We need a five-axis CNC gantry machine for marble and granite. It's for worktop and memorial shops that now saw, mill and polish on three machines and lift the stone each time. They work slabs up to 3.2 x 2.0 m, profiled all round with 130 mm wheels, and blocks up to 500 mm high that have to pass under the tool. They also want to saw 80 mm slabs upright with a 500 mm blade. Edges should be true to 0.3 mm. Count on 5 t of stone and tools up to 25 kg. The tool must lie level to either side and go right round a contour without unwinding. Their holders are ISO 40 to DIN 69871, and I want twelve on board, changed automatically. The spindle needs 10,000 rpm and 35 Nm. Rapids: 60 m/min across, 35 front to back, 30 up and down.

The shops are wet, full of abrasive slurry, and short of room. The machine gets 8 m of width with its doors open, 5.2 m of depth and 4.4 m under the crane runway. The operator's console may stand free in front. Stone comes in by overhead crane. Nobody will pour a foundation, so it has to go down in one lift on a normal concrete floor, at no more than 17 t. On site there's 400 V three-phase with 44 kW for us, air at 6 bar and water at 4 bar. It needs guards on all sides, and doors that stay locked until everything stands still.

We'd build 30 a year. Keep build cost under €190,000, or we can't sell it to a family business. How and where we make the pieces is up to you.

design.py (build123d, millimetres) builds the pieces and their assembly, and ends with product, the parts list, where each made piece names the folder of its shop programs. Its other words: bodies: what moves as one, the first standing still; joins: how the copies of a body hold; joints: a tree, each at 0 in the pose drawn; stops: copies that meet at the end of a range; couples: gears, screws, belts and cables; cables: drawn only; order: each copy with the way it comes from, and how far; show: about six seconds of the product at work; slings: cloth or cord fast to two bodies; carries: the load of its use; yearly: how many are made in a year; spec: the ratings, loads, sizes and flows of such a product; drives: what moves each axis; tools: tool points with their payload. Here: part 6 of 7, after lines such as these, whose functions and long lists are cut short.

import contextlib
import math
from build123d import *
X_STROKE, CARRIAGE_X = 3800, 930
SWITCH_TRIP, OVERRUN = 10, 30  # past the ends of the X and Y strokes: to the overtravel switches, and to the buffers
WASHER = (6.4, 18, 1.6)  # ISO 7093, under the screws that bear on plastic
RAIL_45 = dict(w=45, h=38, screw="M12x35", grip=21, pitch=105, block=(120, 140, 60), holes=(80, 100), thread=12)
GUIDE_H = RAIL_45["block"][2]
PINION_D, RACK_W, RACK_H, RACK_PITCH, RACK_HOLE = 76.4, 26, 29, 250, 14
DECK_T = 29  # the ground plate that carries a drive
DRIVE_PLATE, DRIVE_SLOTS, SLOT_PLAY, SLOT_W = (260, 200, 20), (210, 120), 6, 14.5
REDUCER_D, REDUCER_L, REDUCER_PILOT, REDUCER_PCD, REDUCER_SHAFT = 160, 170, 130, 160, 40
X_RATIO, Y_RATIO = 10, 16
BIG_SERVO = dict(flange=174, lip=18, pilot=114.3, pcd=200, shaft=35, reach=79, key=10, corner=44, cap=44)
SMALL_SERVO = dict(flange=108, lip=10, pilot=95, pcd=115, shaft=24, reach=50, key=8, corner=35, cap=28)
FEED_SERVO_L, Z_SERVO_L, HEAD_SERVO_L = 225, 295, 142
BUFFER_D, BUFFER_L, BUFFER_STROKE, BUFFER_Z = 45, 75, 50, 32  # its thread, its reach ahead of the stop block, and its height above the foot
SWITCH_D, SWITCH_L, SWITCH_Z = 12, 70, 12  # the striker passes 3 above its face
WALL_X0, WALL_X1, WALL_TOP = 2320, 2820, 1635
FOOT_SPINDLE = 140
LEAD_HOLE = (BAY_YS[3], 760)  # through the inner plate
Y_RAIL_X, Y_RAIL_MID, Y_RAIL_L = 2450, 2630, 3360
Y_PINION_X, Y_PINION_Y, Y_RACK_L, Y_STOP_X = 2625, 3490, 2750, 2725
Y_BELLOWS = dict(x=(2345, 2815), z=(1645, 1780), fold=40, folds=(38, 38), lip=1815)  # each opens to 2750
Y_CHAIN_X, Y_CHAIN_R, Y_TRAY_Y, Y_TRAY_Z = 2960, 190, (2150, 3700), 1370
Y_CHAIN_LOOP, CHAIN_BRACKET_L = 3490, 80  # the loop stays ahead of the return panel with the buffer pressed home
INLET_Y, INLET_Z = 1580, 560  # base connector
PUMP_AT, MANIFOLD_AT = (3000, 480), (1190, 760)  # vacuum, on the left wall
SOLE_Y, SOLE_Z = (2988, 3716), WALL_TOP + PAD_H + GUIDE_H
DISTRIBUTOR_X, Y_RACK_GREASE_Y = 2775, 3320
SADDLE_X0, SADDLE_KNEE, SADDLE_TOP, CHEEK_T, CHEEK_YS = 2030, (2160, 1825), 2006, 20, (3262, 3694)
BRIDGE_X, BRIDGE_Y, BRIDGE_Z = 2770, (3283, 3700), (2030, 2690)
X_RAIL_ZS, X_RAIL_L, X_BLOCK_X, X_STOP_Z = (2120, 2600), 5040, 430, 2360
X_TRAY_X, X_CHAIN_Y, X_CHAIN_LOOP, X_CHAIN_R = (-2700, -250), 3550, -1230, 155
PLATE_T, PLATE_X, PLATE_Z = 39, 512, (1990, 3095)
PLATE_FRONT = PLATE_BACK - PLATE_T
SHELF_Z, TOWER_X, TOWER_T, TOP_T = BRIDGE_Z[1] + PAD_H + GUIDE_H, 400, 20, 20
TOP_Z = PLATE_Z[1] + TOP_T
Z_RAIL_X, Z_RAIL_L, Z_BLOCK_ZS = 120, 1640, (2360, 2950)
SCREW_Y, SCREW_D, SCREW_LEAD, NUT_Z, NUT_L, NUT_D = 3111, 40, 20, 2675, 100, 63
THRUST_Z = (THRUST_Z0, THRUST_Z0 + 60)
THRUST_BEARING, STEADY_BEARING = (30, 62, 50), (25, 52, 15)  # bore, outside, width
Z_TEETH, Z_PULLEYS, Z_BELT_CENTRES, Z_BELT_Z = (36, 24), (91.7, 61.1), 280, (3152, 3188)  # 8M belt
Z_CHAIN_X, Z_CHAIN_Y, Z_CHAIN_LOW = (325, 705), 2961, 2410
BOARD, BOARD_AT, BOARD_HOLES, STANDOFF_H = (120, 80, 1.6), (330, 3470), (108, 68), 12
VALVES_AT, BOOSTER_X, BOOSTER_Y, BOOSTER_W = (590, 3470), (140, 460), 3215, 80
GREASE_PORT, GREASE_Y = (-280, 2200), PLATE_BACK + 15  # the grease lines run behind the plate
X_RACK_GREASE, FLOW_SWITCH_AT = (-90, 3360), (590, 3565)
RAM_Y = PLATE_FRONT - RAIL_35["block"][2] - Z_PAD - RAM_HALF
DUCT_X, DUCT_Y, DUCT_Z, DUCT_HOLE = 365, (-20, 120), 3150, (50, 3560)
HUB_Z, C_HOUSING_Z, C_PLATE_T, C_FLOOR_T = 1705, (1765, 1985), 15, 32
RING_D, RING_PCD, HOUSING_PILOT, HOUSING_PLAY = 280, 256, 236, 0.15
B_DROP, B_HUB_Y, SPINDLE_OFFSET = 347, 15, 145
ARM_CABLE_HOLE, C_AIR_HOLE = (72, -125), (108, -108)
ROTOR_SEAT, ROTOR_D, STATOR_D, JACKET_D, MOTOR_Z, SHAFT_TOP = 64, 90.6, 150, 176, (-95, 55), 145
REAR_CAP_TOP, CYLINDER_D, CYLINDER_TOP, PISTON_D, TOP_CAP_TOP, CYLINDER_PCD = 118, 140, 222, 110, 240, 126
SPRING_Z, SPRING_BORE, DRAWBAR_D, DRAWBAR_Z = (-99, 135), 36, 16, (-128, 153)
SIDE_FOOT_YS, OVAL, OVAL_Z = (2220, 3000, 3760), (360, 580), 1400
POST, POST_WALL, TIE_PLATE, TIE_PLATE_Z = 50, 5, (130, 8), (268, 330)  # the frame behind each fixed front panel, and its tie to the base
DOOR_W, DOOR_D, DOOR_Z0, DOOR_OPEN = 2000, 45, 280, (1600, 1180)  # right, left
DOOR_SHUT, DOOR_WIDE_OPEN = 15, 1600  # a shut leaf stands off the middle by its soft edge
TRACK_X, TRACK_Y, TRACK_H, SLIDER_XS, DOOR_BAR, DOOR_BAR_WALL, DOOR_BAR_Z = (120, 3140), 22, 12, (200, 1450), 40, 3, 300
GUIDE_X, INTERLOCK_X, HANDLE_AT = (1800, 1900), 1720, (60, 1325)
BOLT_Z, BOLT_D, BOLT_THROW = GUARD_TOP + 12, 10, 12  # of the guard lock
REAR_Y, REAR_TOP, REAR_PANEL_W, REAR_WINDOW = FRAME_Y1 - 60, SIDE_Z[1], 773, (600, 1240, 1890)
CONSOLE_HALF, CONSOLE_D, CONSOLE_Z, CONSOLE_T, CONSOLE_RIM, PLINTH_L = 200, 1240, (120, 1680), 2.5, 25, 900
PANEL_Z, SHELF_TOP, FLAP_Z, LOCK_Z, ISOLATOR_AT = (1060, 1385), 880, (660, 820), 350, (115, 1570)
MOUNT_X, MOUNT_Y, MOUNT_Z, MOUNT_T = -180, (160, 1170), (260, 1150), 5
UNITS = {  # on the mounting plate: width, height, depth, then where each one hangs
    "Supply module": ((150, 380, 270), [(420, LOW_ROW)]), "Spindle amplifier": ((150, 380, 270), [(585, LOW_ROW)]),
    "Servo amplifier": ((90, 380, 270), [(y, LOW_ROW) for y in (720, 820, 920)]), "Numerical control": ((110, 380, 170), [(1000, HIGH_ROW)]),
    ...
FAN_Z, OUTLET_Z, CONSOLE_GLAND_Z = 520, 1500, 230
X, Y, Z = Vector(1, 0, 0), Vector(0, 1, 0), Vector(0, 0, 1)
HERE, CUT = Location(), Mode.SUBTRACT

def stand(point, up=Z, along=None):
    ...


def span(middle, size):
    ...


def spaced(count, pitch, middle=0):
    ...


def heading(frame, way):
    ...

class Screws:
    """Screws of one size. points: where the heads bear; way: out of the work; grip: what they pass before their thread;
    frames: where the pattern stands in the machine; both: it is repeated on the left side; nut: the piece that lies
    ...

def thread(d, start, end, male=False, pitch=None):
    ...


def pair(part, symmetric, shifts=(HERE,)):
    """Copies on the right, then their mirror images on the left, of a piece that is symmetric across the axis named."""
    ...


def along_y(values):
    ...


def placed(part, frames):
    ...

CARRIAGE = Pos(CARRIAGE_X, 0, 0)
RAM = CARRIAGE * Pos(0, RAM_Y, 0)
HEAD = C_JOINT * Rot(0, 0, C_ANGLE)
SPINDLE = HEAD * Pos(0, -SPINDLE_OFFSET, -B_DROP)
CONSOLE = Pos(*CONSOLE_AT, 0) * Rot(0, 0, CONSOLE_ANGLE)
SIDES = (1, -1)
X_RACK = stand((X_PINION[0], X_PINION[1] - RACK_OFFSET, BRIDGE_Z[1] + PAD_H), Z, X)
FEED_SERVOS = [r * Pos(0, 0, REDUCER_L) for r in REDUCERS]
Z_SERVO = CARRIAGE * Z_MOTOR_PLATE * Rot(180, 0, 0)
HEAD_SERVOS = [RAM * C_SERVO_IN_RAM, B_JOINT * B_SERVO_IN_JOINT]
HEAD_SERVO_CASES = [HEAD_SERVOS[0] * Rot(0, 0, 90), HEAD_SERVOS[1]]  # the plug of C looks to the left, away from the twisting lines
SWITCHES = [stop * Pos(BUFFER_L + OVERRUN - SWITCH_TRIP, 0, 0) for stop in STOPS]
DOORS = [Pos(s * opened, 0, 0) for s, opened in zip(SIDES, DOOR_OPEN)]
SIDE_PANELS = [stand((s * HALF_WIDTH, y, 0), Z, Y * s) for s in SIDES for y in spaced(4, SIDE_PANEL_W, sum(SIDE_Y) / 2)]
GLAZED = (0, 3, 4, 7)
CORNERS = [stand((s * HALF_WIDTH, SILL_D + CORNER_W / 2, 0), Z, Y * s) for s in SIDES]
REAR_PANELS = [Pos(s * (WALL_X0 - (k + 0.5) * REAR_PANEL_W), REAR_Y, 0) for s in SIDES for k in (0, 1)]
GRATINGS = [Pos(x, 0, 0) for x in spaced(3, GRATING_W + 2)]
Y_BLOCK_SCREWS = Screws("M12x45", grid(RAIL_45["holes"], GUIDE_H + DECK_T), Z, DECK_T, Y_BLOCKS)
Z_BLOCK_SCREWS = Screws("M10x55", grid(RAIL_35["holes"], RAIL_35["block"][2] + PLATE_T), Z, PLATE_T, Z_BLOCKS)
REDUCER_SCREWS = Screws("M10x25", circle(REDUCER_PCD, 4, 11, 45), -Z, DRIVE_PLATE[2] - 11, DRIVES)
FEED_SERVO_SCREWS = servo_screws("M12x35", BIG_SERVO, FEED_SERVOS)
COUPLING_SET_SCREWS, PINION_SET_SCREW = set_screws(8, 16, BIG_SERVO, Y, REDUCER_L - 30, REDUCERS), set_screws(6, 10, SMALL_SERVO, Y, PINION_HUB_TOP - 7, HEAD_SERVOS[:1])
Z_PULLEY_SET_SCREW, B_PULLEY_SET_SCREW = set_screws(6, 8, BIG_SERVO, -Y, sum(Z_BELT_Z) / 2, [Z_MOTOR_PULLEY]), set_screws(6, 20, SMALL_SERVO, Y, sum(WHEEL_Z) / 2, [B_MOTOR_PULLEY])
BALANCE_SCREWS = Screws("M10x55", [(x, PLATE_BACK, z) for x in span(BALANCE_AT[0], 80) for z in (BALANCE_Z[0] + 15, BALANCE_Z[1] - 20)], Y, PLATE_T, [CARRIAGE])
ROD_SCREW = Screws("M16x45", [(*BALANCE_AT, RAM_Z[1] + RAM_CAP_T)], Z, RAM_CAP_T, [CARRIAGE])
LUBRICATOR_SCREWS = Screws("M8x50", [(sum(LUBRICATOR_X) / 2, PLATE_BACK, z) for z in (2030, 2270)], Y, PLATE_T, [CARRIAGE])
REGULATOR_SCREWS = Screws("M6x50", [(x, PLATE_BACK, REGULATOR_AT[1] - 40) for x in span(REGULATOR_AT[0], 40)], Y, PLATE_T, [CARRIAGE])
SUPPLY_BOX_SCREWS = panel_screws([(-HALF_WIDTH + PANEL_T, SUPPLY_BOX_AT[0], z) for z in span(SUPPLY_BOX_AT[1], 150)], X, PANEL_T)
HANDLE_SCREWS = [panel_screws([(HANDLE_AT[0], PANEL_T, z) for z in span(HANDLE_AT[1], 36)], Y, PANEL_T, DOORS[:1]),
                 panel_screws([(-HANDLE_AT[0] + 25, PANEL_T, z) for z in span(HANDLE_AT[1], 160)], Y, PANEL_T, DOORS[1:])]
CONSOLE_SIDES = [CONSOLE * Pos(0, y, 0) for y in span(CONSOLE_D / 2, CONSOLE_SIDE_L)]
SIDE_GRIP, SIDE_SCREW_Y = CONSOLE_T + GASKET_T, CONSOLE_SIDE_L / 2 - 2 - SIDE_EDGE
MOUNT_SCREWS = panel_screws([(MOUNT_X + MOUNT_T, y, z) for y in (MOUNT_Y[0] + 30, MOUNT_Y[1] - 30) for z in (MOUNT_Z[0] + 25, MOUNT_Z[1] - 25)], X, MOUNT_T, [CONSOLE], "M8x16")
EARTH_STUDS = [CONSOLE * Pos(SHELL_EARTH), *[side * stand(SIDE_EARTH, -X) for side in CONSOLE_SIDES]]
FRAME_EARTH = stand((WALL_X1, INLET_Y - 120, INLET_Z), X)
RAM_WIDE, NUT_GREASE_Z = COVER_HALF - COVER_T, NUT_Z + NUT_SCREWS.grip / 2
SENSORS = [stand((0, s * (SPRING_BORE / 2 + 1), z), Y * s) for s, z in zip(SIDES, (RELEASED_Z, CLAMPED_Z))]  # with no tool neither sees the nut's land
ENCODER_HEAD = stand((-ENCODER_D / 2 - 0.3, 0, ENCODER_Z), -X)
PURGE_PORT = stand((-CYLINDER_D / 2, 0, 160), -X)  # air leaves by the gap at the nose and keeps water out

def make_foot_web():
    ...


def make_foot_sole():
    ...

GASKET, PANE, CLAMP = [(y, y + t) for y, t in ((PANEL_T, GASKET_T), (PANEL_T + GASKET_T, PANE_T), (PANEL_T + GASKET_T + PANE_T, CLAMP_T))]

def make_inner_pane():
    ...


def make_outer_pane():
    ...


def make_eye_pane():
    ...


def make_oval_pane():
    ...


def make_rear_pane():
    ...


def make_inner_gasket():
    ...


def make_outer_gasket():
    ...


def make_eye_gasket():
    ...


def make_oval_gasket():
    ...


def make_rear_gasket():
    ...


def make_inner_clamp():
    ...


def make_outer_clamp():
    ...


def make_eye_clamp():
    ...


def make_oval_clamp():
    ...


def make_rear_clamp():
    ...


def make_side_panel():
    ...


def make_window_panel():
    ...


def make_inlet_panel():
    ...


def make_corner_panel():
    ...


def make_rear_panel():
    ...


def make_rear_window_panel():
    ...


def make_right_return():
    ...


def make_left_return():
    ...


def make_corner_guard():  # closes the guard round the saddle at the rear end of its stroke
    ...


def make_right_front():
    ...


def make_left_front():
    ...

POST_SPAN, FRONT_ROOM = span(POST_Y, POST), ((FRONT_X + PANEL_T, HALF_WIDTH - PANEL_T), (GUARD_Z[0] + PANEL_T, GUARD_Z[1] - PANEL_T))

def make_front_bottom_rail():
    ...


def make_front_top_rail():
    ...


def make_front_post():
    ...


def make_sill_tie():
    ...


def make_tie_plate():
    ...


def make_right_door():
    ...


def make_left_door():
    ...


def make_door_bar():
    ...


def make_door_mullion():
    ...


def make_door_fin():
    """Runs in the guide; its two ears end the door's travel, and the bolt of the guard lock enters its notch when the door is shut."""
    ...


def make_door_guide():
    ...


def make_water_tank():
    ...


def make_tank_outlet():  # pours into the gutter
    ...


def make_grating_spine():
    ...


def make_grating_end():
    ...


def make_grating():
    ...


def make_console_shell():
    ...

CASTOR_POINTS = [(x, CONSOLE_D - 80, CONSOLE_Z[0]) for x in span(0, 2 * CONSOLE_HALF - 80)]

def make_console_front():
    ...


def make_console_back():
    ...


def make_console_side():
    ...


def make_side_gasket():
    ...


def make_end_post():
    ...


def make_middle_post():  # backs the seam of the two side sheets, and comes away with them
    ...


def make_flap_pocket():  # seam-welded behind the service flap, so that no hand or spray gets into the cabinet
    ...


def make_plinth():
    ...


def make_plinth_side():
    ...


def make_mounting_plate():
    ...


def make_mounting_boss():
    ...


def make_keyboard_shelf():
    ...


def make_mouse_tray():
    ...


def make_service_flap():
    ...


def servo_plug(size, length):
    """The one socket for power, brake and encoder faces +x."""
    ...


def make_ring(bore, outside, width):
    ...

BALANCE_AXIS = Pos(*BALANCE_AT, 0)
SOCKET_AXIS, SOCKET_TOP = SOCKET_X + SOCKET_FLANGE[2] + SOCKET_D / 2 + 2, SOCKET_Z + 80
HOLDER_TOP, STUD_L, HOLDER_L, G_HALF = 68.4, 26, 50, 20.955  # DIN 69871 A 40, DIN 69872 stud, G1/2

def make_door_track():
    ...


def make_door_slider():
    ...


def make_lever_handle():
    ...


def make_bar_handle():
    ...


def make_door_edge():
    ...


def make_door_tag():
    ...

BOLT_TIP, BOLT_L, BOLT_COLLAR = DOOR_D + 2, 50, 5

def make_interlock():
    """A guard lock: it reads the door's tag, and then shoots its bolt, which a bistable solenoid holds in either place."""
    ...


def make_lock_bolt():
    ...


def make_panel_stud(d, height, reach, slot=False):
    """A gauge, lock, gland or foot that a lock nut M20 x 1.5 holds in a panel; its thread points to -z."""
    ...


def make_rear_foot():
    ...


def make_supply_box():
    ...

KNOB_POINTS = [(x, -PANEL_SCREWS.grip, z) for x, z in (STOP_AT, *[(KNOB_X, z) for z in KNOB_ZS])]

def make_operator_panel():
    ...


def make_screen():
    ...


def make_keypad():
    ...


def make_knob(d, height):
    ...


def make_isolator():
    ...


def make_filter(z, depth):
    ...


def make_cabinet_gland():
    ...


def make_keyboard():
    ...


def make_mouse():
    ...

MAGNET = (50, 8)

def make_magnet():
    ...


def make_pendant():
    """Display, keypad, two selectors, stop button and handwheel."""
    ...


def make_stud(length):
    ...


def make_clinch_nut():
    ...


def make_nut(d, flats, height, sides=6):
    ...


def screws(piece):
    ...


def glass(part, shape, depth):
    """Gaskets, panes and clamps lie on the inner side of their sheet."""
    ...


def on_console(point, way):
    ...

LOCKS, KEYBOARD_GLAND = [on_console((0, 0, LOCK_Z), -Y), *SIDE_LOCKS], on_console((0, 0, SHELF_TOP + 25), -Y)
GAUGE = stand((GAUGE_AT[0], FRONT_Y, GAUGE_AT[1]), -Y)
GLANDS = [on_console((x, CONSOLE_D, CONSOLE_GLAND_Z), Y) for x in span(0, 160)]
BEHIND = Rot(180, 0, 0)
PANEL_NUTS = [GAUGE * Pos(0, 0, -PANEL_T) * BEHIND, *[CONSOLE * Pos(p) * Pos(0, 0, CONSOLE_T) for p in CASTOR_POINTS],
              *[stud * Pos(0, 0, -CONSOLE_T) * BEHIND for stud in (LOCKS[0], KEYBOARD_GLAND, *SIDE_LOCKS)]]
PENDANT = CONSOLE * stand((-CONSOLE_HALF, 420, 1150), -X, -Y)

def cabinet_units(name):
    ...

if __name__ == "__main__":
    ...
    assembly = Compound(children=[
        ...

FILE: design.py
        *pair(make_foot_web(), "x", along_y(SIDE_FOOT_YS)),  # Foot web
        *pair(make_foot_sole(), "x", along_y(SIDE_FOOT_YS)),  # Foot sole
        make_water_tank(),  # Water tank-1
        *pair(make_tank_outlet(), "x"),  # Tank outlet
        *placed(make_grating(), GRATINGS),  # Grating
        *placed(make_grating_spine(), GRATINGS),  # Grating spine
        *[grating * end for grating in GRATINGS for end in pair(make_grating_end(), "x")],  # Grating end
        *placed(make_side_panel(), [frame for k, frame in enumerate(SIDE_PANELS) if k not in GLAZED]),  # Side panel
        *placed(make_window_panel(), [SIDE_PANELS[k] for k in (0, 3, 7)]),  # Window panel
        SIDE_PANELS[4] * make_inlet_panel(),  # Inlet panel-1
        make_supply_box(),  # Supply box-1
        *placed(make_corner_panel(), CORNERS),  # Corner panel
        make_right_return(),  # Right return-1
        make_left_return(),  # Left return-1
        *pair(make_corner_guard(), "z"),  # Corner guard
        *placed(make_rear_panel(), REAR_PANELS),  # Rear panel
        Pos(0, REAR_Y, 0) * make_rear_window_panel(),  # Rear window panel-1
        make_right_front(),  # Right front-1
        make_left_front(),  # Left front-1
        *pair(make_front_bottom_rail(), "y"),  # Front bottom rail
        *pair(make_front_top_rail(), "y"),  # Front top rail
        *pair(make_front_post(), "z", [Pos(FRONT_ROOM[0][0] + POST - FRONT_ROOM[0][1], 0, 0), HERE]),  # Front post
        *pair(make_sill_tie(), "x"),  # Sill tie
        *pair(make_tie_plate(), "x"),  # Tie plate
        GAUGE * make_panel_stud(70, 14, 16),  # Air gauge-1
        *pair(make_interlock(), "x"),  # Door interlock
        *placed(make_lock_bolt(), [stand((s * INTERLOCK_X, BOLT_TIP, BOLT_Z), Y) for s in SIDES]),  # Lock bolt
        *pair(make_door_guide(), "x"),  # Door guide
        *pair(make_door_track(), "x"),  # Door track
        *placed(make_door_slider(), [door * Pos(s * x, 0, 0) for s, door in zip(SIDES, DOORS) for x in SLIDER_XS]),  # Door slider
        DOORS[0] * make_right_door(),  # Right door-1
        DOORS[1] * make_left_door(),  # Left door-1
        *[door * bar for door, bar in zip(DOORS, pair(make_door_bar(), "y"))],  # Door bar
        *[door * post for door, post in zip(DOORS, pair(make_door_mullion(), "x"))],  # Door mullion
        *[door * fin for door, fin in zip(DOORS, pair(make_door_fin(), "y"))],  # Door fin
        *[door * tag for door, tag in zip(DOORS, pair(make_door_tag(), "x"))],  # Door tag
        *[door * edge for door, edge in zip(DOORS, pair(make_door_edge(), "y"))],  # Door edge
        DOORS[0] * make_lever_handle(),  # Lever handle-1
        DOORS[1] * make_bar_handle(),  # Bar handle-1
        *glass(make_inner_gasket(), "Inner", GASKET),  # Inner gasket
        *glass(make_inner_pane(), "Inner", PANE),  # Inner pane
        *glass(make_inner_clamp(), "Inner", CLAMP),  # Inner clamp
        *glass(make_outer_gasket(), "Outer", GASKET),  # Outer gasket
        *glass(make_outer_pane(), "Outer", PANE),  # Outer pane
        *glass(make_outer_clamp(), "Outer", CLAMP),  # Outer clamp
        *glass(make_eye_gasket(), "Eye", GASKET),  # Eye gasket
        *glass(make_eye_pane(), "Eye", PANE),  # Eye pane
        *glass(make_eye_clamp(), "Eye", CLAMP),  # Eye clamp
        *glass(make_oval_gasket(), "Oval", GASKET),  # Oval gasket
        *glass(make_oval_pane(), "Oval", PANE),  # Oval pane
        *glass(make_oval_clamp(), "Oval", CLAMP),  # Oval clamp
        *glass(make_rear_gasket(), "Rear", GASKET),  # Rear gasket
        *glass(make_rear_pane(), "Rear", PANE),  # Rear pane
        *glass(make_rear_clamp(), "Rear", CLAMP),  # Rear clamp
        *placed(make_stud(20), [seat * BEHIND for seat in Screws.seats["Stud M6x20"]]),  # Stud M6x20

        CONSOLE * make_console_shell(),  # Console shell-1
        CONSOLE * make_console_front(),  # Console front-1
        CONSOLE * make_console_back(),  # Console back-1
        *placed(make_console_side(), CONSOLE_SIDES),  # Console side
        *placed(make_side_gasket(), CONSOLE_SIDES),  # Side gasket
        *placed(make_end_post(), [side * Pos(0, -s * SIDE_SCREW_Y, 0) for s, side in zip(SIDES, CONSOLE_SIDES)]),  # End post
        CONSOLE * Pos(0, CONSOLE_D / 2, 0) * make_middle_post(),  # Middle post-1
        CONSOLE * make_flap_pocket(),  # Flap pocket-1
        CONSOLE * make_plinth(),  # Plinth-1
        CONSOLE * make_plinth_side(),  # Plinth side-1
        *placed(make_rear_foot(), [CONSOLE * Pos(x, y, 0) for x, y, _ in CASTOR_POINTS]),  # Console foot
        *placed(make_mounting_boss(), [on_console((MOUNT_X, p.Y, p.Z), -X) for p in MOUNT_SCREWS.points]),  # Mounting boss
        CONSOLE * make_mounting_plate(),  # Mounting plate-1
        *cabinet_units("Supply module"),  # Supply module
        *cabinet_units("Spindle amplifier"),  # Spindle amplifier
        *cabinet_units("Servo amplifier"),  # Servo amplifier
        *cabinet_units("Numerical control"),  # Numerical control
        *cabinet_units("Line filter"),  # Line filter
        *cabinet_units("Contactor"),  # Contactor
        *cabinet_units("Power supply"),  # Power supply
        *cabinet_units("Safety relay"),  # Safety relay
        *cabinet_units("Earth bar"),  # Earth bar
        *cabinet_units("Pump starter"),  # Pump starter
        *cabinet_units("Standstill monitor"),  # Standstill monitor
        *cabinet_units("Braking resistor"),  # Braking resistor
        *placed(make_stud(16), EARTH_STUDS),  # Earth stud
        *placed(make_nut(6, 10, 5.2), [*[stud * Pos(0, 0, CONSOLE_T) for stud in EARTH_STUDS], FRAME_EARTH]),  # Earth nut
        CONSOLE * make_filter(FAN_Z, 50),  # Filter fan-1
        CONSOLE * make_filter(OUTLET_Z, 20),  # Outlet filter-1
        *placed(make_cabinet_gland(), GLANDS),  # Cabinet gland
        *placed(make_nut(63, 72, 8), [gland * Pos(0, 0, -CONSOLE_T) * BEHIND for gland in GLANDS]),  # Gland nut
        CONSOLE * make_operator_panel(),  # Operator panel-1
        CONSOLE * make_screen(),  # Screen-1
        CONSOLE * make_keypad(),  # Keypad-1
        on_console(KNOB_POINTS[0], -Y) * make_knob(40, 32),  # Emergency stop-1
        *placed(make_knob(38, 22), [on_console(p, -Y) for p in KNOB_POINTS[1:]]),  # Override knob
        CONSOLE * make_isolator(),  # Main isolator-1
        *placed(make_panel_stud(40, 10, 16, True), LOCKS),  # Cam lock
        KEYBOARD_GLAND * make_panel_stud(28, 16, 16),  # Keyboard gland-1
        *placed(make_nut(20, 30, 10), PANEL_NUTS),  # Panel nut
        CONSOLE * make_keyboard_shelf(),  # Keyboard shelf-1
        CONSOLE * make_mouse_tray(),  # Mouse tray-1
        CONSOLE * make_service_flap(),  # Service flap-1
        CONSOLE * Pos(-10, -125, SHELF_TOP) * make_keyboard(),  # Keyboard-1
        CONSOLE * Pos(CONSOLE_HALF + 50, -105, SHELF_TOP - CONSOLE_T) * make_mouse(),  # Mouse-1
        PENDANT * make_pendant(),  # Pendant-1
        PENDANT * make_magnet(),  # Magnet-1

        *screws("Button screw M5x8"),  # Button screw M5x8
        *screws("Button screw M5x12"),  # Button screw M5x12
        *screws("Button screw M6x12"),  # Button screw M6x12
        *screws("Button screw M6x14"),  # Button screw M6x14
        *screws("Button screw M6x16"),  # Button screw M6x16
        *screws("Button screw M8x16"),  # Button screw M8x16
        *screws("Button screw M8x20"),  # Button screw M8x20
        *screws("Countersunk screw M10x55"),  # Countersunk screw M10x55
        *screws("Screw M4x8"),  # Screw M4x8
        *screws("Screw M5x8"),  # Screw M5x8
        *screws("Screw M5x12"),  # Screw M5x12
        *screws("Screw M5x16"),  # Screw M5x16
        *screws("Screw M5x40"),  # Screw M5x40
        *screws("Screw M6x12"),  # Screw M6x12
        *screws("Screw M6x16"),  # Screw M6x16
        *screws("Screw M6x35"),  # Screw M6x35
        *screws("Screw M6x45"),  # Screw M6x45
        *screws("Screw M6x50"),  # Screw M6x50
        *screws("Screw M6x60"),  # Screw M6x60
        *screws("Screw M6x130"),  # Screw M6x130
        *screws("Screw M8x20"),  # Screw M8x20
        *screws("Screw M8x25"),  # Screw M8x25
        *screws("Screw M8x30"),  # Screw M8x30
        *screws("Screw M8x35"),  # Screw M8x35
        *screws("Screw M8x45"),  # Screw M8x45
        *screws("Screw M8x50"),  # Screw M8x50
        *screws("Screw M8x65"),  # Screw M8x65
        *screws("Screw M10x25"),  # Screw M10x25
        *screws("Screw M10x55"),  # Screw M10x55
        *screws("Screw M10x75"),  # Screw M10x75
        *screws("Screw M10x100"),  # Screw M10x100
        *screws("Screw M12x35"),  # Screw M12x35
        *screws("Screw M12x45"),  # Screw M12x45
        *screws("Screw M12x55"),  # Screw M12x55
        *screws("Screw M16x45"),  # Screw M16x45
        *screws("Screw M16x260"),  # Screw M16x260
        *screws("Set screw M6x8"),  # Set screw M6x8
        *screws("Set screw M6x10"),  # Set screw M6x10
        *screws("Set screw M6x20"),  # Set screw M6x20
        *screws("Set screw M8x16"),  # Set screw M8x16
        *screws("Thumb screw M5x10"),  # Thumb screw M5x10
        *placed(make_nut(6, 10, 5.2), Screws.seats["Nut M6"]),  # Nut M6
        *placed(make_ring(*WASHER), Screws.seats["Large washer M6"]),  # Large washer M6
        *placed(make_clinch_nut(), Screws.seats["Clinch nut M5"]),  # Clinch nut M5
    ])


# ======== The product ========

BLUE, DEEP_BLUE, CHARCOAL, WHITE, STAINLESS = "#3d96dc paint", "#2477b4 paint", "#30383e paint", "#eeeef0 paint", "stainless steel"
MADE = {
    ("structural steel S355", DEEP_BLUE): "Front beam, Cross beam, Rear beam, Stringer, Drain pan, Rear pan, Gutter, Gutter end, Foot pad, Table pad, Wall foot, Wall inner plate, Wall outer plate, Wall top, Wall rib, Wall end, "
    "Haunch gusset, Haunch plate, Lifting lug, Y rail pad, Y rack pad, Stop block, Striker, Rack leg, Rack beam, Fork ledge, Rack end, Saddle sole, Saddle end, Saddle cheek, Saddle top, Chain bracket, "
    "Bridge front, Bridge back, Bridge bottom, Bridge top, Bridge web, Bridge foot, Bridge end, X rail pad, X rack pad",
    ("structural steel S355", CHARCOAL): "Carriage plate, Carriage shelf, Carriage side, Carriage deck, Carriage cheek",
    ("structural steel S355", BLUE): "Ram back, Ram front, Ram side, Ram foot, Ram cap, Z rail pad, C motor plate, Hose duct",
    ("structural steel S355", "blackened steel"): "Drive plate, Z motor plate",
    ("steel DC01", BLUE): "Hood, Hood left end, Hood right end, Service box, Service box front, Ram cover, Ram cover side, Chain duct",
    ("steel DC01", CHARCOAL): "Tower cover",
    ("steel DC01", WHITE): "Side panel, Window panel, Inlet panel, Right return, Left return, Corner guard, Rear panel, Rear window panel, Ram hatch, "
    "Console shell, Console front, Console back, Console side, Plinth, Plinth side, Keyboard shelf, Mouse tray, Service flap, Flap pocket",
    ("mild steel S235", WHITE): "Mounting boss, End post, Middle post, Side rail, Foot web, Foot sole",
    ("galvanised steel DX51D", "zinc steel"): "Y chain tray, X chain tray, Mounting plate",
    ("stainless steel 304", STAINLESS): "Splash panel, Baffle, Rack lid, Lid tube, Lid lever, Lid arm, Lid pin, Drip tray, Cable tube, Right sill, Left sill, Leg, Leg plate, "
    "Water tank, Grating, Grating spine, Grating end, Corner panel, Right front, Left front, Right door, Left door, Door bar, Door mullion, Door fin, Rear cap, "
    "Tank outlet, Front bottom rail, Front top rail, Front post, Sill tie, Tie plate, Inner clamp, Outer clamp, Eye clamp, Oval clamp, Rear clamp, Cradle cover",
    ("steel C45", "blackened steel"): "Thrust block, Steady block, Nut block, Retainer, Joint cap, Nose housing, Drawbar nut",
    ("steel C45", "steel"): "Inner spacer, Outer spacer, Drive key",
    ("alloy steel 42CrMo4", "steel"): "Hub, Input shaft, Drawbar, C wheel, C pinion",
    ("case-hardening steel 16MnCr5", "steel"): "Spindle shaft",
    ("aluminium 5052-H32", "aluminium"): "X bellows frame, Y bellows frame",
    ("aluminium 6061-T6", "polished aluminium"): "Table slab",
    ("aluminium 6061-T6", "aluminium"): "B motor plate, Cooling jacket, Release cylinder, Release piston, Top cap",
    ("aluminium 7075-T6", "aluminium"): "Joint housing, Spindle sleeve",
    ("aluminium 6061-T6", "black paint"): "Seal ring, Cradle spacer, Access cap, Nose cap",
    ("aluminium 6061-T6", BLUE): "Cradle",
    ("aluminium A356", BLUE): "C housing, Head arm, Arm cover",
    ("acetal (POM)", "black plastic"): "Tool fork, Door guide",
    ("PC", "clear"): "Inner pane, Outer pane, Eye pane, Oval pane, Rear pane",
    ("rubber EPDM", "grey rubber"): "Inner gasket, Outer gasket, Eye gasket, Oval gasket, Rear gasket, Side gasket",
    ("FR4", "green plastic"): "Valve board",
}
STANDARDS = {"Screw": "ISO4762", "Button screw": "ISO7380", "Countersunk screw": "ISO10642", "Set screw": "ISO4026", "Nut": "ISO4032"}


def axial(d, z0, z1, male=False, pitch=None):
    return thread(d, (0, 0, z0), (0, 0, z1), male, pitch)


def bought(name, grams, threads=(), material="steel", finish="steel"):
    return {"bought": name, "grams": grams, "material": material, "finish": finish, **({"threads": list(threads)} if threads else {})}


def moulded(name, grams, colour="black", threads=()):
    return bought(name, grams, threads, "ABS", f"{colour} plastic")


def rings(piece, name, grams, outer=(), inner=()):
    return {f"{piece} outer ring": bought(name, grams * 0.55, outer), f"{piece} inner ring": bought(name, grams * 0.45, inner)}


def cloth(shape, grams):
    return bought(f"folding bellows way cover of coated fabric, {shape}", grams, (), "fabric", "#1c2226 fabric")


GUIDE_45, GUIDE_35, DOOR_SLIDE = "linear guide, profile rail size 45 with flanged blocks", "linear guide, profile rail size 35 with flanged blocks", "linear guide size 20, stainless, low profile"
RACK_SET, REDUCER = "helical rack and pinion set, module 3, 24 teeth", "planetary reducer size 140, 16:1 on Y and 10:1 on X"
FEED_MOTOR, Z_MOTOR = "servo motor 20 Nm 3000 rpm 400 V, absolute encoder", "servo motor 30 Nm 3000 rpm 400 V, 35 Nm brake 24 V, absolute encoder"
HEAD_MOTOR, SPINDLE_MOTOR = "servo motor 8 Nm 4000 rpm 400 V, absolute encoder", "frameless spindle motor 39 Nm 12000 rpm 400 V with thermistor"
WAVE, BALL_SCREW_SET = "strain wave reducer size 50, 100:1", "ball screw 40 x 20, ends machined"
AIR_CYLINDER, VANE, UNION = "pneumatic cylinder ISO 15552 100 x 915, 6 bar", "pneumatic rotary actuator 80 Nm at 6 bar, 100 degrees, with end stops, two safety end switches and a monitored 24 V valve that shuts both ports without current", "rotary union for water, 12000 rpm"
GUARD_LOCK = "guard lock with coded switch and bistable solenoid actuator 24 V, two channels, holds 2500 N"
KNOB_THREAD = [axial(22, 0, -18, True, 1.5)]
REDUCER_THREADS = REDUCER_SCREWS.threads(20, Pos(0, 0, -DRIVE_PLATE[2])) + FEED_SERVO_SCREWS.threads(22, Pos(0, 0, REDUCER_L))
TOOL_THREAD, STUD_THREAD = [axial(G_HALF, -HOLDER_L, 18 - HOLDER_L, True, 1.814)], [axial(20, 0, -16, True, 1.5)]
BOUGHT = {
    "Folding bellows X left": cloth("L section, 46 folds", 6000), "Folding bellows X right": cloth("L section, 46 folds", 6000),
    "Folding bellows Y front": cloth("U section, 38 folds", 3200), "Folding bellows Y rear": cloth("U section, 38 folds", 3200),
    "Levelling foot": bought("levelling foot M24 with hexagon socket, 120 mm pad, 40 kN", 2300, [axial(24, 44, FOOT_SPINDLE, True)], finish="zinc steel"),
    "Foot nut": {"bought": "ISO4032 M24"}, "Panel nut": {"bought": "ISO4035 M20x1.5"},
    "Y rail": bought(GUIDE_45, 35000), "X rail": bought(GUIDE_45, 52500), "Guide block 45": bought(GUIDE_45, 2800, Y_BLOCK_SCREWS.threads(19)),
    "Z rail": bought(GUIDE_35, 10300), "Guide block 35": bought(GUIDE_35, 1600, Z_BLOCK_SCREWS.threads(19)),
    "Y rack": bought(RACK_SET, 16200), "X rack": bought(RACK_SET, 25100), "Rack pinion": bought(RACK_SET, 800),
    "Y reducer": bought(REDUCER, 14000, REDUCER_THREADS), "X reducer": bought(REDUCER, 14000, REDUCER_THREADS),

    "Reducer output": bought(REDUCER, 2500), "Reducer input": bought(REDUCER, 1200, COUPLING_SET_SCREWS.threads(15)),
    "Feed servo": bought(FEED_MOTOR, 17000, finish="black paint"), "Feed servo shaft": bought(FEED_MOTOR, 6000),
    "Z servo": bought(Z_MOTOR, 26000, finish="black paint"), "Z servo shaft": bought(Z_MOTOR, 9000),
    "Head servo": bought(HEAD_MOTOR, 5400, finish="black paint"), "Head servo shaft": bought(HEAD_MOTOR, 1600),
    "Buffer": bought("safety shock absorber M45 x 1.5 with stop collar, 50 stroke, 2000 J", 1400, [axial(BUFFER_D, 0, -120, True, 1.5)], finish="blackened steel"),
    "Ring buffer": bought("polyurethane ring buffer 44 x 62 x 15", 25, (), "TPU", "yellow plastic"),
    "Overtravel switch": bought("inductive proximity switch M12, 4 mm range, 24 V PNP", 40, [axial(12, 0, 62, True, 1)]),
    "Spindle sensor": bought("inductive sensor M8, 24 V PNP", 20, [axial(8, 0, 54, True, 1)]),
    "Encoder head": bought("magnetic encoder head M12, sine, cosine and reference, 5 V", 35, [axial(12, 0, 48, True, 1)]),
    "Base connector": bought("heavy-duty modular connector: 4 poles 100 A, 28 poles 40 A, 108 signal poles, air and water couplings", 3200, (), "aluminium", "grey paint"),
    "Tool setter": bought("laser tool setter 24 V, forked, on its post", 5600, (), "aluminium", "aluminium"),
    "Vacuum pump": bought("liquid-ring vacuum pump 400 V 2.2 kW, 80 m3/h", 42000, finish="grey paint"),
    "Vacuum manifold": bought("vacuum manifold, four self-closing couplings and a vacuum switch 24 V", 1500, (), "aluminium", "aluminium"),
    "Suction cup": bought("double-sided suction cup for stone, 160 x 200", 4200, (), "aluminium", "aluminium"),
    "Tool holder": bought("tool holder ISO 40 DIN 69871 with pull stud, G1/2", 1300, [axial(G_HALF, -HOLDER_L, 22 - HOLDER_L, False, 1.814)]),
    "Finger bit": bought("diamond finger bit 40 mm, G1/2", 900, TOOL_THREAD), "Saw blade": bought("diamond saw blade 500 mm on its arbor, G1/2", 7200, TOOL_THREAD),
    "Profile wheel": bought("diamond profile wheel 130 mm, G1/2", 4200, TOOL_THREAD), "Core drill": bought("diamond core drill 40 mm, G1/2", 600, TOOL_THREAD),
    "Lid bush": bought("sintered bronze bush 20 x 24 x 12", 12, (), "bronze", "bronze"),
    "Lid actuator": bought(VANE, 4000, (), "aluminium", "aluminium"), "Actuator shaft": bought(VANE, 300),
    "Lubricator": bought("central grease pump 24 V, 4 l, with thirteen metered outlets", 5500, LUBRICATOR_SCREWS.threads(14), "aluminium", "#c9cbc9 paint"),
    "Grease distributor": bought("progressive grease distributor, four outlets", 850, finish="zinc steel"),
    "Air regulator": bought("precision filter regulator G1/2 with gauge", 1100, REGULATOR_SCREWS.threads(14), "aluminium", "aluminium"),
    "Valve island": bought("valve island, 3 air and 2 water solenoid valves 24 V 2 W, and a throttled air outlet", 1900, (), "aluminium", "aluminium"),
    "Booster": bought("air-oil booster 1:4, 120 cm3, 24 bar from 6 bar", 4200, (), "aluminium", "aluminium"),
    "Flow switch": bought("flow switch for water, 2 l/min, 24 V PNP", 450, (), "brass", "brass"),
    "Standoff": bought("hexagon spacer M4 x 12, male and female", 4, [axial(4, 0, -8, True), axial(4, STANDOFF_H, 3)], "brass", "brass"),
    "Z screw pulley": bought("timing pulley HTD 36-8M-30, bored and keyed", 1500), "Z motor pulley": bought("timing pulley HTD 24-8M-30, bored, keyed and tapped", 500, Z_PULLEY_SET_SCREW.threads(7)),
    "B pulley": bought("timing pulley HTD 72-5M-20, bored and keyed", 500, (), "aluminium", "aluminium"),
    "B motor pulley": bought("timing pulley HTD 60-5M-20, bored, keyed and tapped", 420, B_PULLEY_SET_SCREW.threads(19), "aluminium", "aluminium"),
    "Z belt": bought("timing belt HTD 800-8M-30", 140, (), "rubber", "black rubber"), "B belt": bought("timing belt HTD 720-5M-20", 55, (), "rubber", "black rubber"),
    "Ball screw": bought(BALL_SCREW_SET, 10400, [axial(THRUST_BEARING[0], THRUST_Z[1], Z_BELT_Z[0], True, 1.5)]), "Ball nut": bought(BALL_SCREW_SET, 1700),
    "Lock nut M30": bought("precision lock nut M30 x 1.5 with locking screws", 130, [axial(30, 0, 20, False, 1.5)]),
    "Lock nut M50": bought("precision lock nut M50 x 1.5 with locking screws", 190, [axial(50, 0, 14, False, 1.5)]),
    "Lock nut M70": bought("precision lock nut M70 x 2 with locking screws", 200, [axial(70, 0, 12, False, 2)]),
    **rings("Thrust bearing", "paired angular-contact thrust ball bearing 30 x 62 x 50", 600), **rings("Steady bearing", "ball bearing 6205-2RS, 25 x 52 x 15", 130),
    **rings("Thin bearing", "ball bearing 6814-2RS, 70 x 90 x 10", 140), **rings("Crossed roller", "crossed roller bearing 90 x 210 x 25 with mounting holes", 4900),
    **rings("Nose bearing", "angular-contact spindle bearing 7014, 70 x 110 x 20", 600), **rings("Rear bearing", "cylindrical roller spindle bearing N1010, 50 x 80 x 16", 260),
    "Balance cylinder": bought(AIR_CYLINDER, 9500, BALANCE_SCREWS.threads(18, BALANCE_AXIS.inverse()), "aluminium", "aluminium"),
    "Balance rod": bought(AIR_CYLINDER, 4600, ROD_SCREW.threads(34, BALANCE_AXIS.inverse()), finish="chrome"),
    **{f"Dowel 8x{length}": {"bought": f"ISO2338 8x{length}"} for length in (20, 28, 70)},
    "Shaft seal": bought("double-lip shaft seal 140 x 170 x 12, FKM", 110, (), "rubber FKM", "black rubber"),
    "Ring brake": bought("pneumatic ring brake for a 140 mm shaft, 1200 Nm, spring applied, 6 bar", 5000),
    "Flexspline": bought(WAVE, 700), "Circular spline": bought(WAVE, 1600), "Wave generator": bought(WAVE, 1100),
    "Parallel key": bought("parallel key DIN 6885 A 6 x 6 x 16", 4), "Spiral ring": bought("spiral retaining ring of flat wire 3.5 x 0.8 for a 65 mm shaft", 4.6),
    "Square nut": bought("square nut DIN 557 M8", 6, [axial(8, 0, 6.5)]), "Clinch nut M5": {"bought": "CLINCH M5"},
    "Stud M6x20": {"bought": "STUD M6x20"}, "Earth stud": {"bought": "STUD M6x16"}, "Earth nut": {"bought": "ISO4032 M6"},
    "Grommet": bought("sealing grommet for a 22 mm hole and 10 mm cable", 6, (), "rubber", "black rubber"),
    "Spindle stator": bought(SPINDLE_MOTOR, 15000, finish="copper"), "Spindle rotor": bought(SPINDLE_MOTOR, 3800),
    "Encoder wheel": bought("encoder wheel, 256 teeth and reference mark, 50 mm bore", 280), "Gripper": bought("ISO 40 pull-stud gripper, four fingers, with sealed coolant tube", 41, [axial(DRAWBAR_D, DRAWBAR_Z[0], DRAWBAR_Z[0] + 16, False, 1.5)]),
    "Disc spring stack": bought("disc spring stack, 108 discs 34 x 16.3 x 2 nested in threes, free height 246.6, 10 kN preload", 1200, finish="blackened steel"),
    "Return spring": bought("wave spring 60 x 80, free height 22, solid height 2.5", 60),
    "Jacket O-ring": {"bought": f"ORING {JACKET_D - 5}x3"}, "Piston O-ring": {"bought": f"ORING {PISTON_D - 5}x3"}, "Rod O-ring": {"bought": "ORING 25x3"},
    "Rotary union": bought(UNION, 300, (), "aluminium", "aluminium"), "Union lance": bought(UNION, 130, [axial(DRAWBAR_D, DRAWBAR_Z[1], DRAWBAR_Z[1] + 12, True, 1.5)]),
    "Motor socket": bought("angled flange socket M40, IP67, 4 poles 70 A and 2 signal poles", 380, (), "brass", "chrome"),
    "Jacket weir": bought("square sealing cord 9 x 9, EPDM, 147 long", 12, (), "rubber", "black rubber"),
    "Coolant fitting": bought("long push-in fitting M8 with sealing ring, for 8 mm hose", 28, [axial(8, 0, -8, True)], "brass", "brass"),
    "Air fitting": bought("push-in fitting M8 x 1, thread sealed, for 6 mm hose", 14, [axial(8, 0, -8, True, 1)], "brass", "brass"),
    "Oil fitting": bought("hydraulic fitting M8 with sealing ring, 100 bar", 16, [axial(8, 0, -8, True)]),
    "Hose fitting M12": bought("push-in fitting M12 with sealing ring, for 12 mm hose", 30, [axial(12, 0, -8, True)], "brass", "brass"),
    "Water nozzle": moulded("jointed coolant hose with nozzle, M12", 45, "#d9d4c4", [axial(12, 0, 10, True)]),
    "Supply box": bought("air and water inlet block with shut-off cocks", 1400, SUPPLY_BOX_SCREWS.threads(13), "aluminium", BLUE),
    "Air gauge": bought("panel pressure gauge 10 bar, 63 mm", 160, STUD_THREAD, finish="chrome"),
    "Door interlock": moulded(GUARD_LOCK, 420, "#c0281e"), "Lock bolt": bought(GUARD_LOCK, 34), "Door tag": moulded("passive coded tag 8 x 6, flush in steel", 1),
    "Door edge": bought("soft door edge, hollow EPDM profile 30 x 15", 350, (), "rubber", "black rubber"),
    "Door track": bought(DOOR_SLIDE, 5200), "Door slider": bought(DOOR_SLIDE, 300, [thread(6, (x, TRACK_Y, DOOR_BAR_Z), (x, TRACK_Y, DOOR_BAR_Z - 12)) for x in span(0, 80)]),
    "Lever handle": moulded("door handle, lever pattern", 140, "#3a3d40", HANDLE_SCREWS[0].threads(13)),
    "Bar handle": moulded("bow handle, 160 mm centres", 130, "#3a3d40", HANDLE_SCREWS[1].threads(13)),
    "Console foot": moulded("machine foot with M20 x 1.5 stud", 450, "black", [axial(20, CONSOLE_Z[0], CONSOLE_Z[0] + 22, True, 1.5)]),
    "Supply module": moulded("regenerative supply module 400 V 37 kW", 11000, "#d8b62a"), "Spindle amplifier": moulded("spindle amplifier 30 kW, 70 A peak, safe stop", 11000, "#d8b62a"),
    "Servo amplifier": moulded("two-axis servo amplifier 400 V, 2 x 40 A peak, safe stop", 5500, "#d8b62a"), "Numerical control": moulded("numerical control with 24 V inputs and outputs", 4200, "#d8b62a"),
    "Line filter": moulded("line filter and choke 400 V 100 A", 14000, "grey"), "Contactor": moulded("contactor 400 V 115 A, 24 V coil", 2200, "grey"),
    "Power supply": moulded("power supply 400 V to 24 V 20 A with circuit breakers", 1600, "grey"), "Safety relay": moulded("two-channel safety relay 24 V with instant and delayed contacts", 350, "yellow"),
    "Earth bar": bought("earth terminal block, 8 ways to 35 mm2", 600, (), "brass", "brass"),
    "Pump starter": moulded("motor starter 400 V 2.2 kW, 24 V coil", 700, "grey"), "Standstill monitor": moulded("safety standstill monitor 24 V, for spindle and axes", 350, "yellow"),
    "Braking resistor": bought("braking resistor with chopper, 15 ohm, 60 kJ a stop", 4500, (), "aluminium", "aluminium"),
    "Filter fan": moulded("filter fan 24 V 30 W", 1200, "light grey"), "Outlet filter": moulded("outlet filter 252 mm", 450, "light grey"),
    "Cabinet gland": moulded("cable gland M63", 190, "black", [axial(63, 0, -16, True, 1.5)]), "Gland nut": moulded("gland lock nut M63", 25, "black", [axial(63, 0, 8, False, 1.5)]),
    "Operator panel": moulded("CNC operator panel 24 V 40 W", 3800, "#cfd0d2", [thread(22, p, Vector(p) + Y * 20, pitch=1.5) for p in KNOB_POINTS]),
    "Screen": moulded("touch glass for the operator panel", 120, "#5f9fc4"), "Keypad": moulded("membrane keypad, 16 keys", 60, "#55595e"),
    "Emergency stop": moulded("emergency stop button 22 mm, two break contacts", 40, "#d8321e", KNOB_THREAD), "Override knob": moulded("override selector 22 mm", 30, "black", KNOB_THREAD),
    "Magnet": {"bought": f"MAGNET {MAGNET[0]}x{MAGNET[1]}"},
    "Main isolator": moulded("main isolator 400 V 125 A with fuses", 1100, "#a9a7a6"),
    "Cam lock": moulded("quarter-turn cam lock", 60, "black", STUD_THREAD), "Keyboard gland": moulded("cable gland M20", 15, "black", STUD_THREAD),
    "Keyboard": moulded("sealed USB keyboard", 900, "#4a4d52"), "Mouse": moulded("USB mouse", 110, "light grey"),
    "Pendant": moulded("handwheel pendant 24 V with stop button", 1300, "#3a3d40"),
    **{piece: {"bought": f"{STANDARDS[head]} {size}"} for piece in Screws.seats for head, size in [piece.rsplit(" ", 1)] if head in STANDARDS},
    "Large washer M6": bought("large washer ISO 7093 M6, A2", 2.8, (), "stainless steel", "stainless steel"),
    "Thumb screw M5x10": bought("knurled thumb screw DIN 464 M5 x 10", 12, [axial(5, 0, -10, True)], finish="blackened steel"),
}
PLANNED_THREADS = {
    "Drawbar": [axial(DRAWBAR_D, DRAWBAR_Z[0], DRAWBAR_Z[0] + 18, True, 1.5), axial(DRAWBAR_D, DRAWBAR_Z[1], SPRING_Z[1] - 2, True, 1.5)],
    "Drawbar nut": [axial(DRAWBAR_D, SPRING_Z[1], SPRING_Z[1] + 30, False, 1.5)],
}
PIECES = {name: {"folder": name.lower().replace(" ", "_"), "material": material, "finish": finish} for (material, finish), names in MADE.items() for name in names.split(", ")}
for name, planned in PLANNED_THREADS.items():
    PIECES[name]["threads"] = planned


def slide(name, on, moves, at, axis, limits, **more):
    return {"name": name, "type": "slide", "on": on, "moves": moves, "at": list(at), "axis": list(axis), "range": list(limits), **more}


def hinge(name, on, frame, moves=None, limits=None):
    """Turns about the z of its frame."""
    return {"name": name, "type": "hinge", "on": on, "moves": moves or name, "at": list(frame.position), "axis": list(heading(frame, Z)), **({"range": list(limits)} if limits else {})}


def couple(follows, drive, between, ratio=None, **more):
    return {"follows": follows, "drive": drive, "between": between, **({"ratio": ratio} if ratio else {}), **more}


def drive(joint, by, rated, peak, speed, **more):
    return {"joint": joint, "by": by, "rated": round(rated), "peak": round(peak), "speed": speed, **more}


def water(inlet, outlet, bore):
    return {"of": "water", "bar": 4, "in": list(inlet.position), "out": list(outlet.position), "bore": bore}


PINION_TURN = 360 / 240
FEEDS = [("right Y", "bridge", "Y", "Y rack-1", PINION_TURN, Y_RATIO), ("left Y", "bridge", "Y", "Y rack-2", -PINION_TURN, Y_RATIO), ("X", "carriage", "X", "X rack-1", -PINION_TURN, X_RATIO)]
DOOR_RANGES = [(DOOR_SHUT - DOOR_OPEN[0], DOOR_WIDE_OPEN - DOOR_OPEN[0]), (DOOR_OPEN[1] - DOOR_WIDE_OPEN, DOOR_OPEN[1] - DOOR_SHUT)]
X_RANGE = span(-CARRIAGE_X, X_STROKE + 2 * OVERRUN)
DOORS_SHUT = (DOOR_RANGES[0][0], DOOR_RANGES[1][1])
FEED_FORCE, Z_FORCE = 20 * 0.92 / (PINION_D / 2000), 30 * 1.5 * 0.88 * 2000 * math.pi / SCREW_LEAD  # N, before the reducer and at the nut



def corners(body, frame, *points, shift=(0, 0, 0), radius=None):
    return [(body, (frame * Pos(Vector(p) + Vector(shift))).position, radius) for p in points]


def cable(d, colour, way):
    """Runs straight from corner to corner and bends round each; two corners on two bodies that share a bend make a rolling loop."""
    legs = [b[1] - a[1] for a, b in zip(way, way[1:])]
    through = [(way[0][0], way[0][1], legs[0].normalized())]
    for (body, point, radius), before, after in zip(way[1:], legs, legs[1:]):
        back = min((radius or 4.5 * d) * math.tan(math.radians(before.get_angle(after)) / 2), before.length / 2, after.length / 2)
        start = (body, point - before.normalized() * back, before.normalized())
        if (start[1] - through[-1][1]).length > 1:
            through.append(start)
        elif through[-1][0] != body:
            through.pop()
        if back > 1:
            through.append((body, point + after.normalized() * back, after.normalized()))
    through.append((way[-1][0], way[-1][1], legs[-1].normalized()))
    return {"d": d, "finish": f"{colour} rubber", "through": [[body, [round(c, 1) for c in p], [round(c, 3) for c in v]] for body, p, v in through]}


LANES = [(12 * i, 12 * j, 12 * ((i + j + 1) % 3 - 1)) for i in (0, 1, -1) for j in (0, 1, -1)]
INLET_X, LOW_RUN, HOOD_RUN, BEAM_RUN = WALL_X1 + 60, 30, TOP_Z + 140, (3495, 2360)
SLACK_X, SLACK_Z, SLACK_END = (175, 295), (-275, -125), 200  # the loop from the head to the spindle, and the height above B at which it ends
FLOOR_X, CROSSING_Y, WIRE_X = 3040, 500, 160  # floor lines run outside the walls, and cross ahead of the gutters


def y_chain(shift):
    low, apex = Y_TRAY_Z + 40, Y_CHAIN_LOOP
    high = low + 2 * Y_CHAIN_R
    return (corners("frame", HERE, (Y_CHAIN_X, Y_TRAY_Y[0] + 50, low), (Y_CHAIN_X, apex, low), shift=shift, radius=Y_CHAIN_R)
            + corners("bridge", HERE, (Y_CHAIN_X, apex, high), (Y_CHAIN_X, SOLE_Y[0] + 30, high), shift=shift, radius=Y_CHAIN_R))


def x_chain(shift):
    low = BRIDGE_Z[1] + 41
    high = low + 2 * X_CHAIN_R
    return (corners("bridge", HERE, (X_TRAY_X[1] - 50, X_CHAIN_Y, low), (X_CHAIN_LOOP, X_CHAIN_Y, low), shift=shift, radius=X_CHAIN_R)
            + corners("carriage", HERE, (X_CHAIN_LOOP, X_CHAIN_Y, high - 12), shift=shift, radius=2 * X_CHAIN_R)
            + corners("carriage", CARRIAGE, (-1100, X_CHAIN_Y, TOP_Z + 55), (-TOWER_X - 10, X_CHAIN_Y, TOP_Z + 65), shift=shift, radius=4000))


def z_chain(shift):
    (inner, outer), radius = Z_CHAIN_X, (Z_CHAIN_X[1] - Z_CHAIN_X[0]) / 2
    return (corners("carriage", CARRIAGE, (outer, Z_CHAIN_Y, PLATE_Z[1] - 5), (outer, Z_CHAIN_Y, Z_CHAIN_LOW), shift=shift, radius=radius)
            + corners("ram", CARRIAGE, (inner, Z_CHAIN_Y, Z_CHAIN_LOW), (inner, Z_CHAIN_Y, DUCT_Z + 100), shift=shift, radius=radius))


def to_bridge(lane):
    """Keeps within the saddle's width where it passes the return panel."""
    side = Y_BELLOWS["x"][1]
    return (corners("frame", HERE, (INLET_X, INLET_Y, INLET_Z + 68 - LANES[lane][2]), (INLET_X, INLET_Y, 900), (Y_CHAIN_X, INLET_Y + 300, Y_TRAY_Z + 40), shift=LANES[lane]) + y_chain(LANES[lane])[1:-1]
            + corners("bridge", HERE, (Y_CHAIN_X, 2900, Y_TRAY_Z + 40 + 2 * Y_CHAIN_R), (Y_CHAIN_X, 2900, 1930), (side, 2900, 1930), (side, 3368, 1930), (2600, 3368, 1930), (2600, 3368, 2300), shift=LANES[lane]))


def up_to_hood(lane):
    """From inside the beam, through the X chain."""
    rise = X_TRAY_X[1] + 170
    return (corners("bridge", HERE, (rise, *BEAM_RUN), (rise, X_CHAIN_Y, BRIDGE_Z[1] + 41), shift=LANES[lane]) + x_chain(LANES[lane])[1:-1]
            + corners("carriage", CARRIAGE, (-300, X_CHAIN_Y, TOP_Z + 66), (-130, X_CHAIN_Y, HOOD_RUN), shift=LANES[lane]))


def to_hood(lane):
    return to_bridge(lane) + corners("bridge", HERE, (2400, *BEAM_RUN), shift=LANES[lane]) + up_to_hood(lane)


def to_ram(lane):
    return (corners("carriage", CARRIAGE, (Z_CHAIN_X[1], Z_CHAIN_Y, HOOD_RUN), shift=LANES[lane]) + z_chain(LANES[lane])[1:-1]
            + corners("ram", RAM, (Z_CHAIN_X[0], *DUCT_HOLE), (0, *DUCT_HOLE), (0, 0, 2500), shift=LANES[lane]))


def to_head(lane, drop):
    """Through the hollow C shaft, where the lines twist over a metre of length."""
    return to_ram(lane)[:-1] + corners("ram", RAM, (0, 0, 3000), shift=LANES[lane]) + corners("head", HEAD, (0, 0, 330), (0, 0, -drop), shift=LANES[lane])


def to_spindle(lane):
    """Round a loop that hangs free beside the B cartridge, and pays out what the tilt takes."""
    (inner, outer), (low, high) = SLACK_X, SLACK_Z
    return (to_head(lane, -high) + corners("head", HEAD, (outer, -10, high), (outer, 0, low), (inner, 30, low), (inner, 30, SLACK_END - B_DROP), shift=LANES[lane])
            + corners("cradle", SPINDLE, (inner, 68, SLACK_END), shift=LANES[lane]))


def through_hood(lane):
    return to_hood(lane) + corners("carriage", CARRIAGE, (Z_CHAIN_X[1], X_CHAIN_Y, HOOD_RUN), shift=LANES[lane])


def from_valve(k):
    x = spaced(6, 27, VALVES_AT[0])[k]
    return corners("carriage", CARRIAGE, (x, VALVES_AT[1] - 55, TOP_Z + 60), (x, VALVES_AT[1] - 200, TOP_Z + 60), (Z_CHAIN_X[1], PLATE_FRONT, HOOD_RUN))


def from_board(y):
    return corners("carriage", CARRIAGE, (BOARD_AT[0] + 48, BOARD_AT[1] + y, TOP_Z + STANDOFF_H + 12), (BOARD_AT[0] + 48, BOARD_AT[1] + y, HOOD_RUN - 40))


def into_servo(body, frame, size, length, *approach):
    x, y, z = servo_plug(size, length)
    return corners(body, frame, *[(x + a, y + b, z + c) for a, b, c in (*approach, (0, 0, 0))])


def on_spindle(*points):
    return corners("cradle", SPINDLE, *points)


def on_head(*points):
    return corners("head", HEAD, *points)


def on_floor(*points):
    """Ends at the outer side of the base connector."""
    return corners("frame", HERE, *points, (FLOOR_X, INLET_Y, LOW_RUN), (FLOOR_X, INLET_Y, INLET_Z), (WALL_X1 + 110, INLET_Y, INLET_Z))


def in_console(*points):
    return corners("frame", CONSOLE, *points)


def terminal(name, k=0, aside=0):
    (_, height, depth), (y, z) = UNITS[name][0], UNITS[name][1][k]
    return [(x, y + aside, z + height / 2 - 37) for x in (MOUNT_X + MOUNT_T + 14 + depth, WIRE_X)]


def wire(d, colour, start, end):
    return cable(d, colour, in_console(*start, *end[::-1]))


def from_stud(stud):
    return corners("frame", stud, (0, 0, 10), (0, 0, 50))


def crossing(y):
    return [(-FLOOR_X, y, LOW_RUN), (FLOOR_X, y, LOW_RUN)]


def out_of_wall(side, y):
    """From inside a wall through a hand hole, and along the floor to the right side."""
    return [(side * (WALL_X1 - 80), y, LEAD_HOLE[1]), (side * FLOOR_X, y, LEAD_HOLE[1]), (side * FLOOR_X, y, LOW_RUN), *crossing(CROSSING_Y) * (side < 0)]


def switch_lead(k):
    return [(SWITCHES[k] * Pos(0, 0, SWITCH_Z - SWITCH_L - behind)).position for behind in (0, 50)]


def from_pump(top):
    """Through the carriage plate, and up behind it."""
    return corners("carriage", CARRIAGE, *[(GREASE_PORT[0], y, z) for y, z in ((PLATE_FRONT, GREASE_PORT[1]), (GREASE_Y, GREASE_PORT[1]), (GREASE_Y, top))])


def grease_to_ram(lane):
    return from_pump(HOOD_RUN + 30) + corners("carriage", CARRIAGE, (Z_CHAIN_X[1], GREASE_Y, HOOD_RUN + 30)) + to_ram(lane)


def on_saddle(side, *points):
    return corners("bridge", HERE, *[(side * x, y, SOLE_Z + z) for x, y, z in points])


def saddle_line(side, x, y):
    """From the distributor, round the cheek where it must, and down through the sole."""
    run, way = DECK_T + 18, math.copysign(1, y - Y_PINION_Y)
    lane = DISTRIBUTOR_X + (14 if y < CHEEK_YS[0] else 0 if y == Y_RACK_GREASE_Y else -14)
    return on_saddle(side, (lane, Y_PINION_Y + way * 45, run), (lane, y, run), (x, y, run), (x, y, 0 if x == Y_RAIL_X else RACK_H - GUIDE_H + 2))


POWER, SIGNAL, SAFE, AIR, WATER, EARTH = "#e07820", "#3fa37c", "#d8b62a", "#3d7fd0", "#dfe6e4", "#9fbe2a"
TRUNK_END = (150, 900, 680)
SOCKET = [(SOCKET_AXIS + x, y, SOCKET_TOP + z) for x, y, z in ((19, 69, 83), (7, 24, 72), (0, 0, 40), (0, 0, 0))]
PUMP_TOP = (-WALL_X1 - 125, PUMP_AT[1] + 130)
AMPLIFIERS = [("Spindle amplifier", 0), *[("Servo amplifier", k) for k in range(3)]]
MAINS, TRUNK = [(x, CONSOLE_D, CONSOLE_GLAND_Z) for x in span(0, 160)]
CABLES = [
    *[cable(50, "#202325", chain(across * side)) for chain, across in ((y_chain, X * 32), (x_chain, Y * 20), (z_chain, Y * 32)) for side in SIDES],
    cable(13, POWER, to_bridge(0)[:-1] + into_servo("bridge", FEED_SERVOS[0], BIG_SERVO, FEED_SERVO_L, (62, -25, -110), (62, 0, 0))),
    cable(13, POWER, to_bridge(1) + corners("bridge", HERE, (2400, *BEAM_RUN), (-2450, *BEAM_RUN)) + into_servo("bridge", FEED_SERVOS[1], BIG_SERVO, FEED_SERVO_L, (80, 0, 200), (80, 0, 0))),
    cable(13, POWER, to_hood(2) + into_servo("carriage", FEED_SERVOS[2], BIG_SERVO, FEED_SERVO_L, (220, 140, 60), (220, 0, 60), (80, 0, 0))),
    cable(13, POWER, to_hood(3) + corners("carriage", CARRIAGE, (200, X_CHAIN_Y, HOOD_RUN), (200, 3300, HOOD_RUN), (200, 3300, 3000)) + into_servo("carriage", Z_SERVO, BIG_SERVO, Z_SERVO_L, (117, 0, 0))),
    cable(10, POWER, through_hood(4) + to_ram(4)[:-1] + into_servo("ram", HEAD_SERVO_CASES[0], SMALL_SERVO, HEAD_SERVO_L, (70, 0, 400), (70, 0, 0))),
    cable(10, POWER, through_hood(1) + to_head(1, 125) + on_head((ARM_CABLE_HOLE[0], 10, ARM_CABLE_HOLE[1]), (ARM_CABLE_HOLE[0], 200, ARM_CABLE_HOLE[1]), (108, 200, -190), (108, 123, -152))
          + into_servo("head", HEAD_SERVOS[1], SMALL_SERVO, HEAD_SERVO_L)),
    cable(20, "#26292b", through_hood(0) + to_spindle(0)[:-1] + on_spindle(*SOCKET)),
    cable(9, SIGNAL, to_hood(5) + corners("carriage", CARRIAGE, *[(BOARD_AT[0] - 48, y, z) for y, z in ((X_CHAIN_Y, HOOD_RUN), (BOARD_AT[1], HOOD_RUN), (BOARD_AT[1], TOP_Z + STANDOFF_H + 12))])),
    cable(7, "#26292b", from_board(22) + corners("carriage", CARRIAGE, (VALVES_AT[0] - 140, VALVES_AT[1], HOOD_RUN - 40), (VALVES_AT[0] - 140, VALVES_AT[1], TOP_Z + 22), (VALVES_AT[0] - 82, VALVES_AT[1], TOP_Z + 22))),
    *[cable(4, SIGNAL, from_board(-22) + to_spindle(2) + on_spindle((165, side * 50 - 25, 150), (100, side * 125, 170)) + corners("cradle", SPINDLE * sensor, (0, 0, 100), (0, 0, 62)))
      for sensor, side in zip(SENSORS, SIDES)],
    cable(6, SIGNAL, through_hood(2) + to_spindle(2) + on_spindle((165, -120, 215), (-150, -90, 215)) + corners("cradle", SPINDLE * ENCODER_HEAD, (0, 0, 110), (0, 0, 56))),
    cable(4, SIGNAL, from_board(-30) + corners("carriage", CARRIAGE, *[(*FLOW_SWITCH_AT, z) for z in (HOOD_RUN - 40, TOP_Z + 44)])),
    *[cable(d, colour, to_hood(lane) + corners("carriage", CARRIAGE, (x, X_CHAIN_Y + 20, HOOD_RUN), (x, VALVES_AT[1], HOOD_RUN), (x, VALVES_AT[1], TOP_Z + 80)))
      for d, colour, lane, x in ((12, AIR, 6, VALVES_AT[0] - 67), (20, WATER, 7, VALVES_AT[0] + 67))],
    cable(8, AIR, from_valve(0) + to_ram(5) + corners("ram", RAM, (100, -100, 2300), (100, -100, 1900), (*C_AIR_HOLE, 1830), (*C_AIR_HOLE, HUB_Z + 30), (96, -96, HUB_Z + 30))),
    cable(8, AIR, from_valve(1) + to_head(3, 110) + on_head((0, B_HUB_Y + 30, -150), (0, B_HUB_Y + 30, RING_D / 2 - 2 - B_DROP))),
    cable(8, AIR, from_valve(2)[:1] + corners("carriage", CARRIAGE, (VALVES_AT[0] - 14, BOOSTER_Y, TOP_Z + 50), (BOOSTER_X[1], BOOSTER_Y, TOP_Z + 50))),
    cable(6, AIR, from_valve(5) + to_spindle(3) + on_spindle((185, -125, 225), (-140, -100, 225), (-135, 0, PURGE_PORT.position.Z), tuple(PURGE_PORT.position - X * 20))),
    *[cable(4, WATER, corners("carriage", CARRIAGE, *[(GREASE_PORT[0], y, GREASE_PORT[1]) for y in (PLATE_FRONT, GREASE_Y)], (x, GREASE_Y, GREASE_PORT[1]), (x, GREASE_Y, z), end))
      for s in SIDES for x, z, end in [*[(s * 320, z, (s * (X_BLOCK_X - RAIL_45["block"][1] / 2), GREASE_Y, z)) for z in X_RAIL_ZS], *[(s * Z_RAIL_X, z, (s * Z_RAIL_X, PLATE_FRONT, z)) for z in Z_BLOCK_ZS]]],
    cable(4, WATER, from_pump(SHELF_Z + 60) + corners("carriage", CARRIAGE, (X_RACK_GREASE[0], GREASE_Y + 20, SHELF_Z + 60), *[(*X_RACK_GREASE, z) for z in (SHELF_Z + 60, X_RACK.position.Z + RACK_H + 2)])),
    cable(4, WATER, grease_to_ram(6)[:-1] + corners("ram", RAM, (0, 80, NUT_GREASE_Z), (0, SCREW_Y - RAM_Y - 35, NUT_GREASE_Z))),
    cable(4, WATER, grease_to_ram(7) + corners("ram", RAM, (105, -96, 2300), (105, -96, HUB_Z + 262), (45, -48, HUB_Z + 262), (22, -48, HUB_Z + 262))),
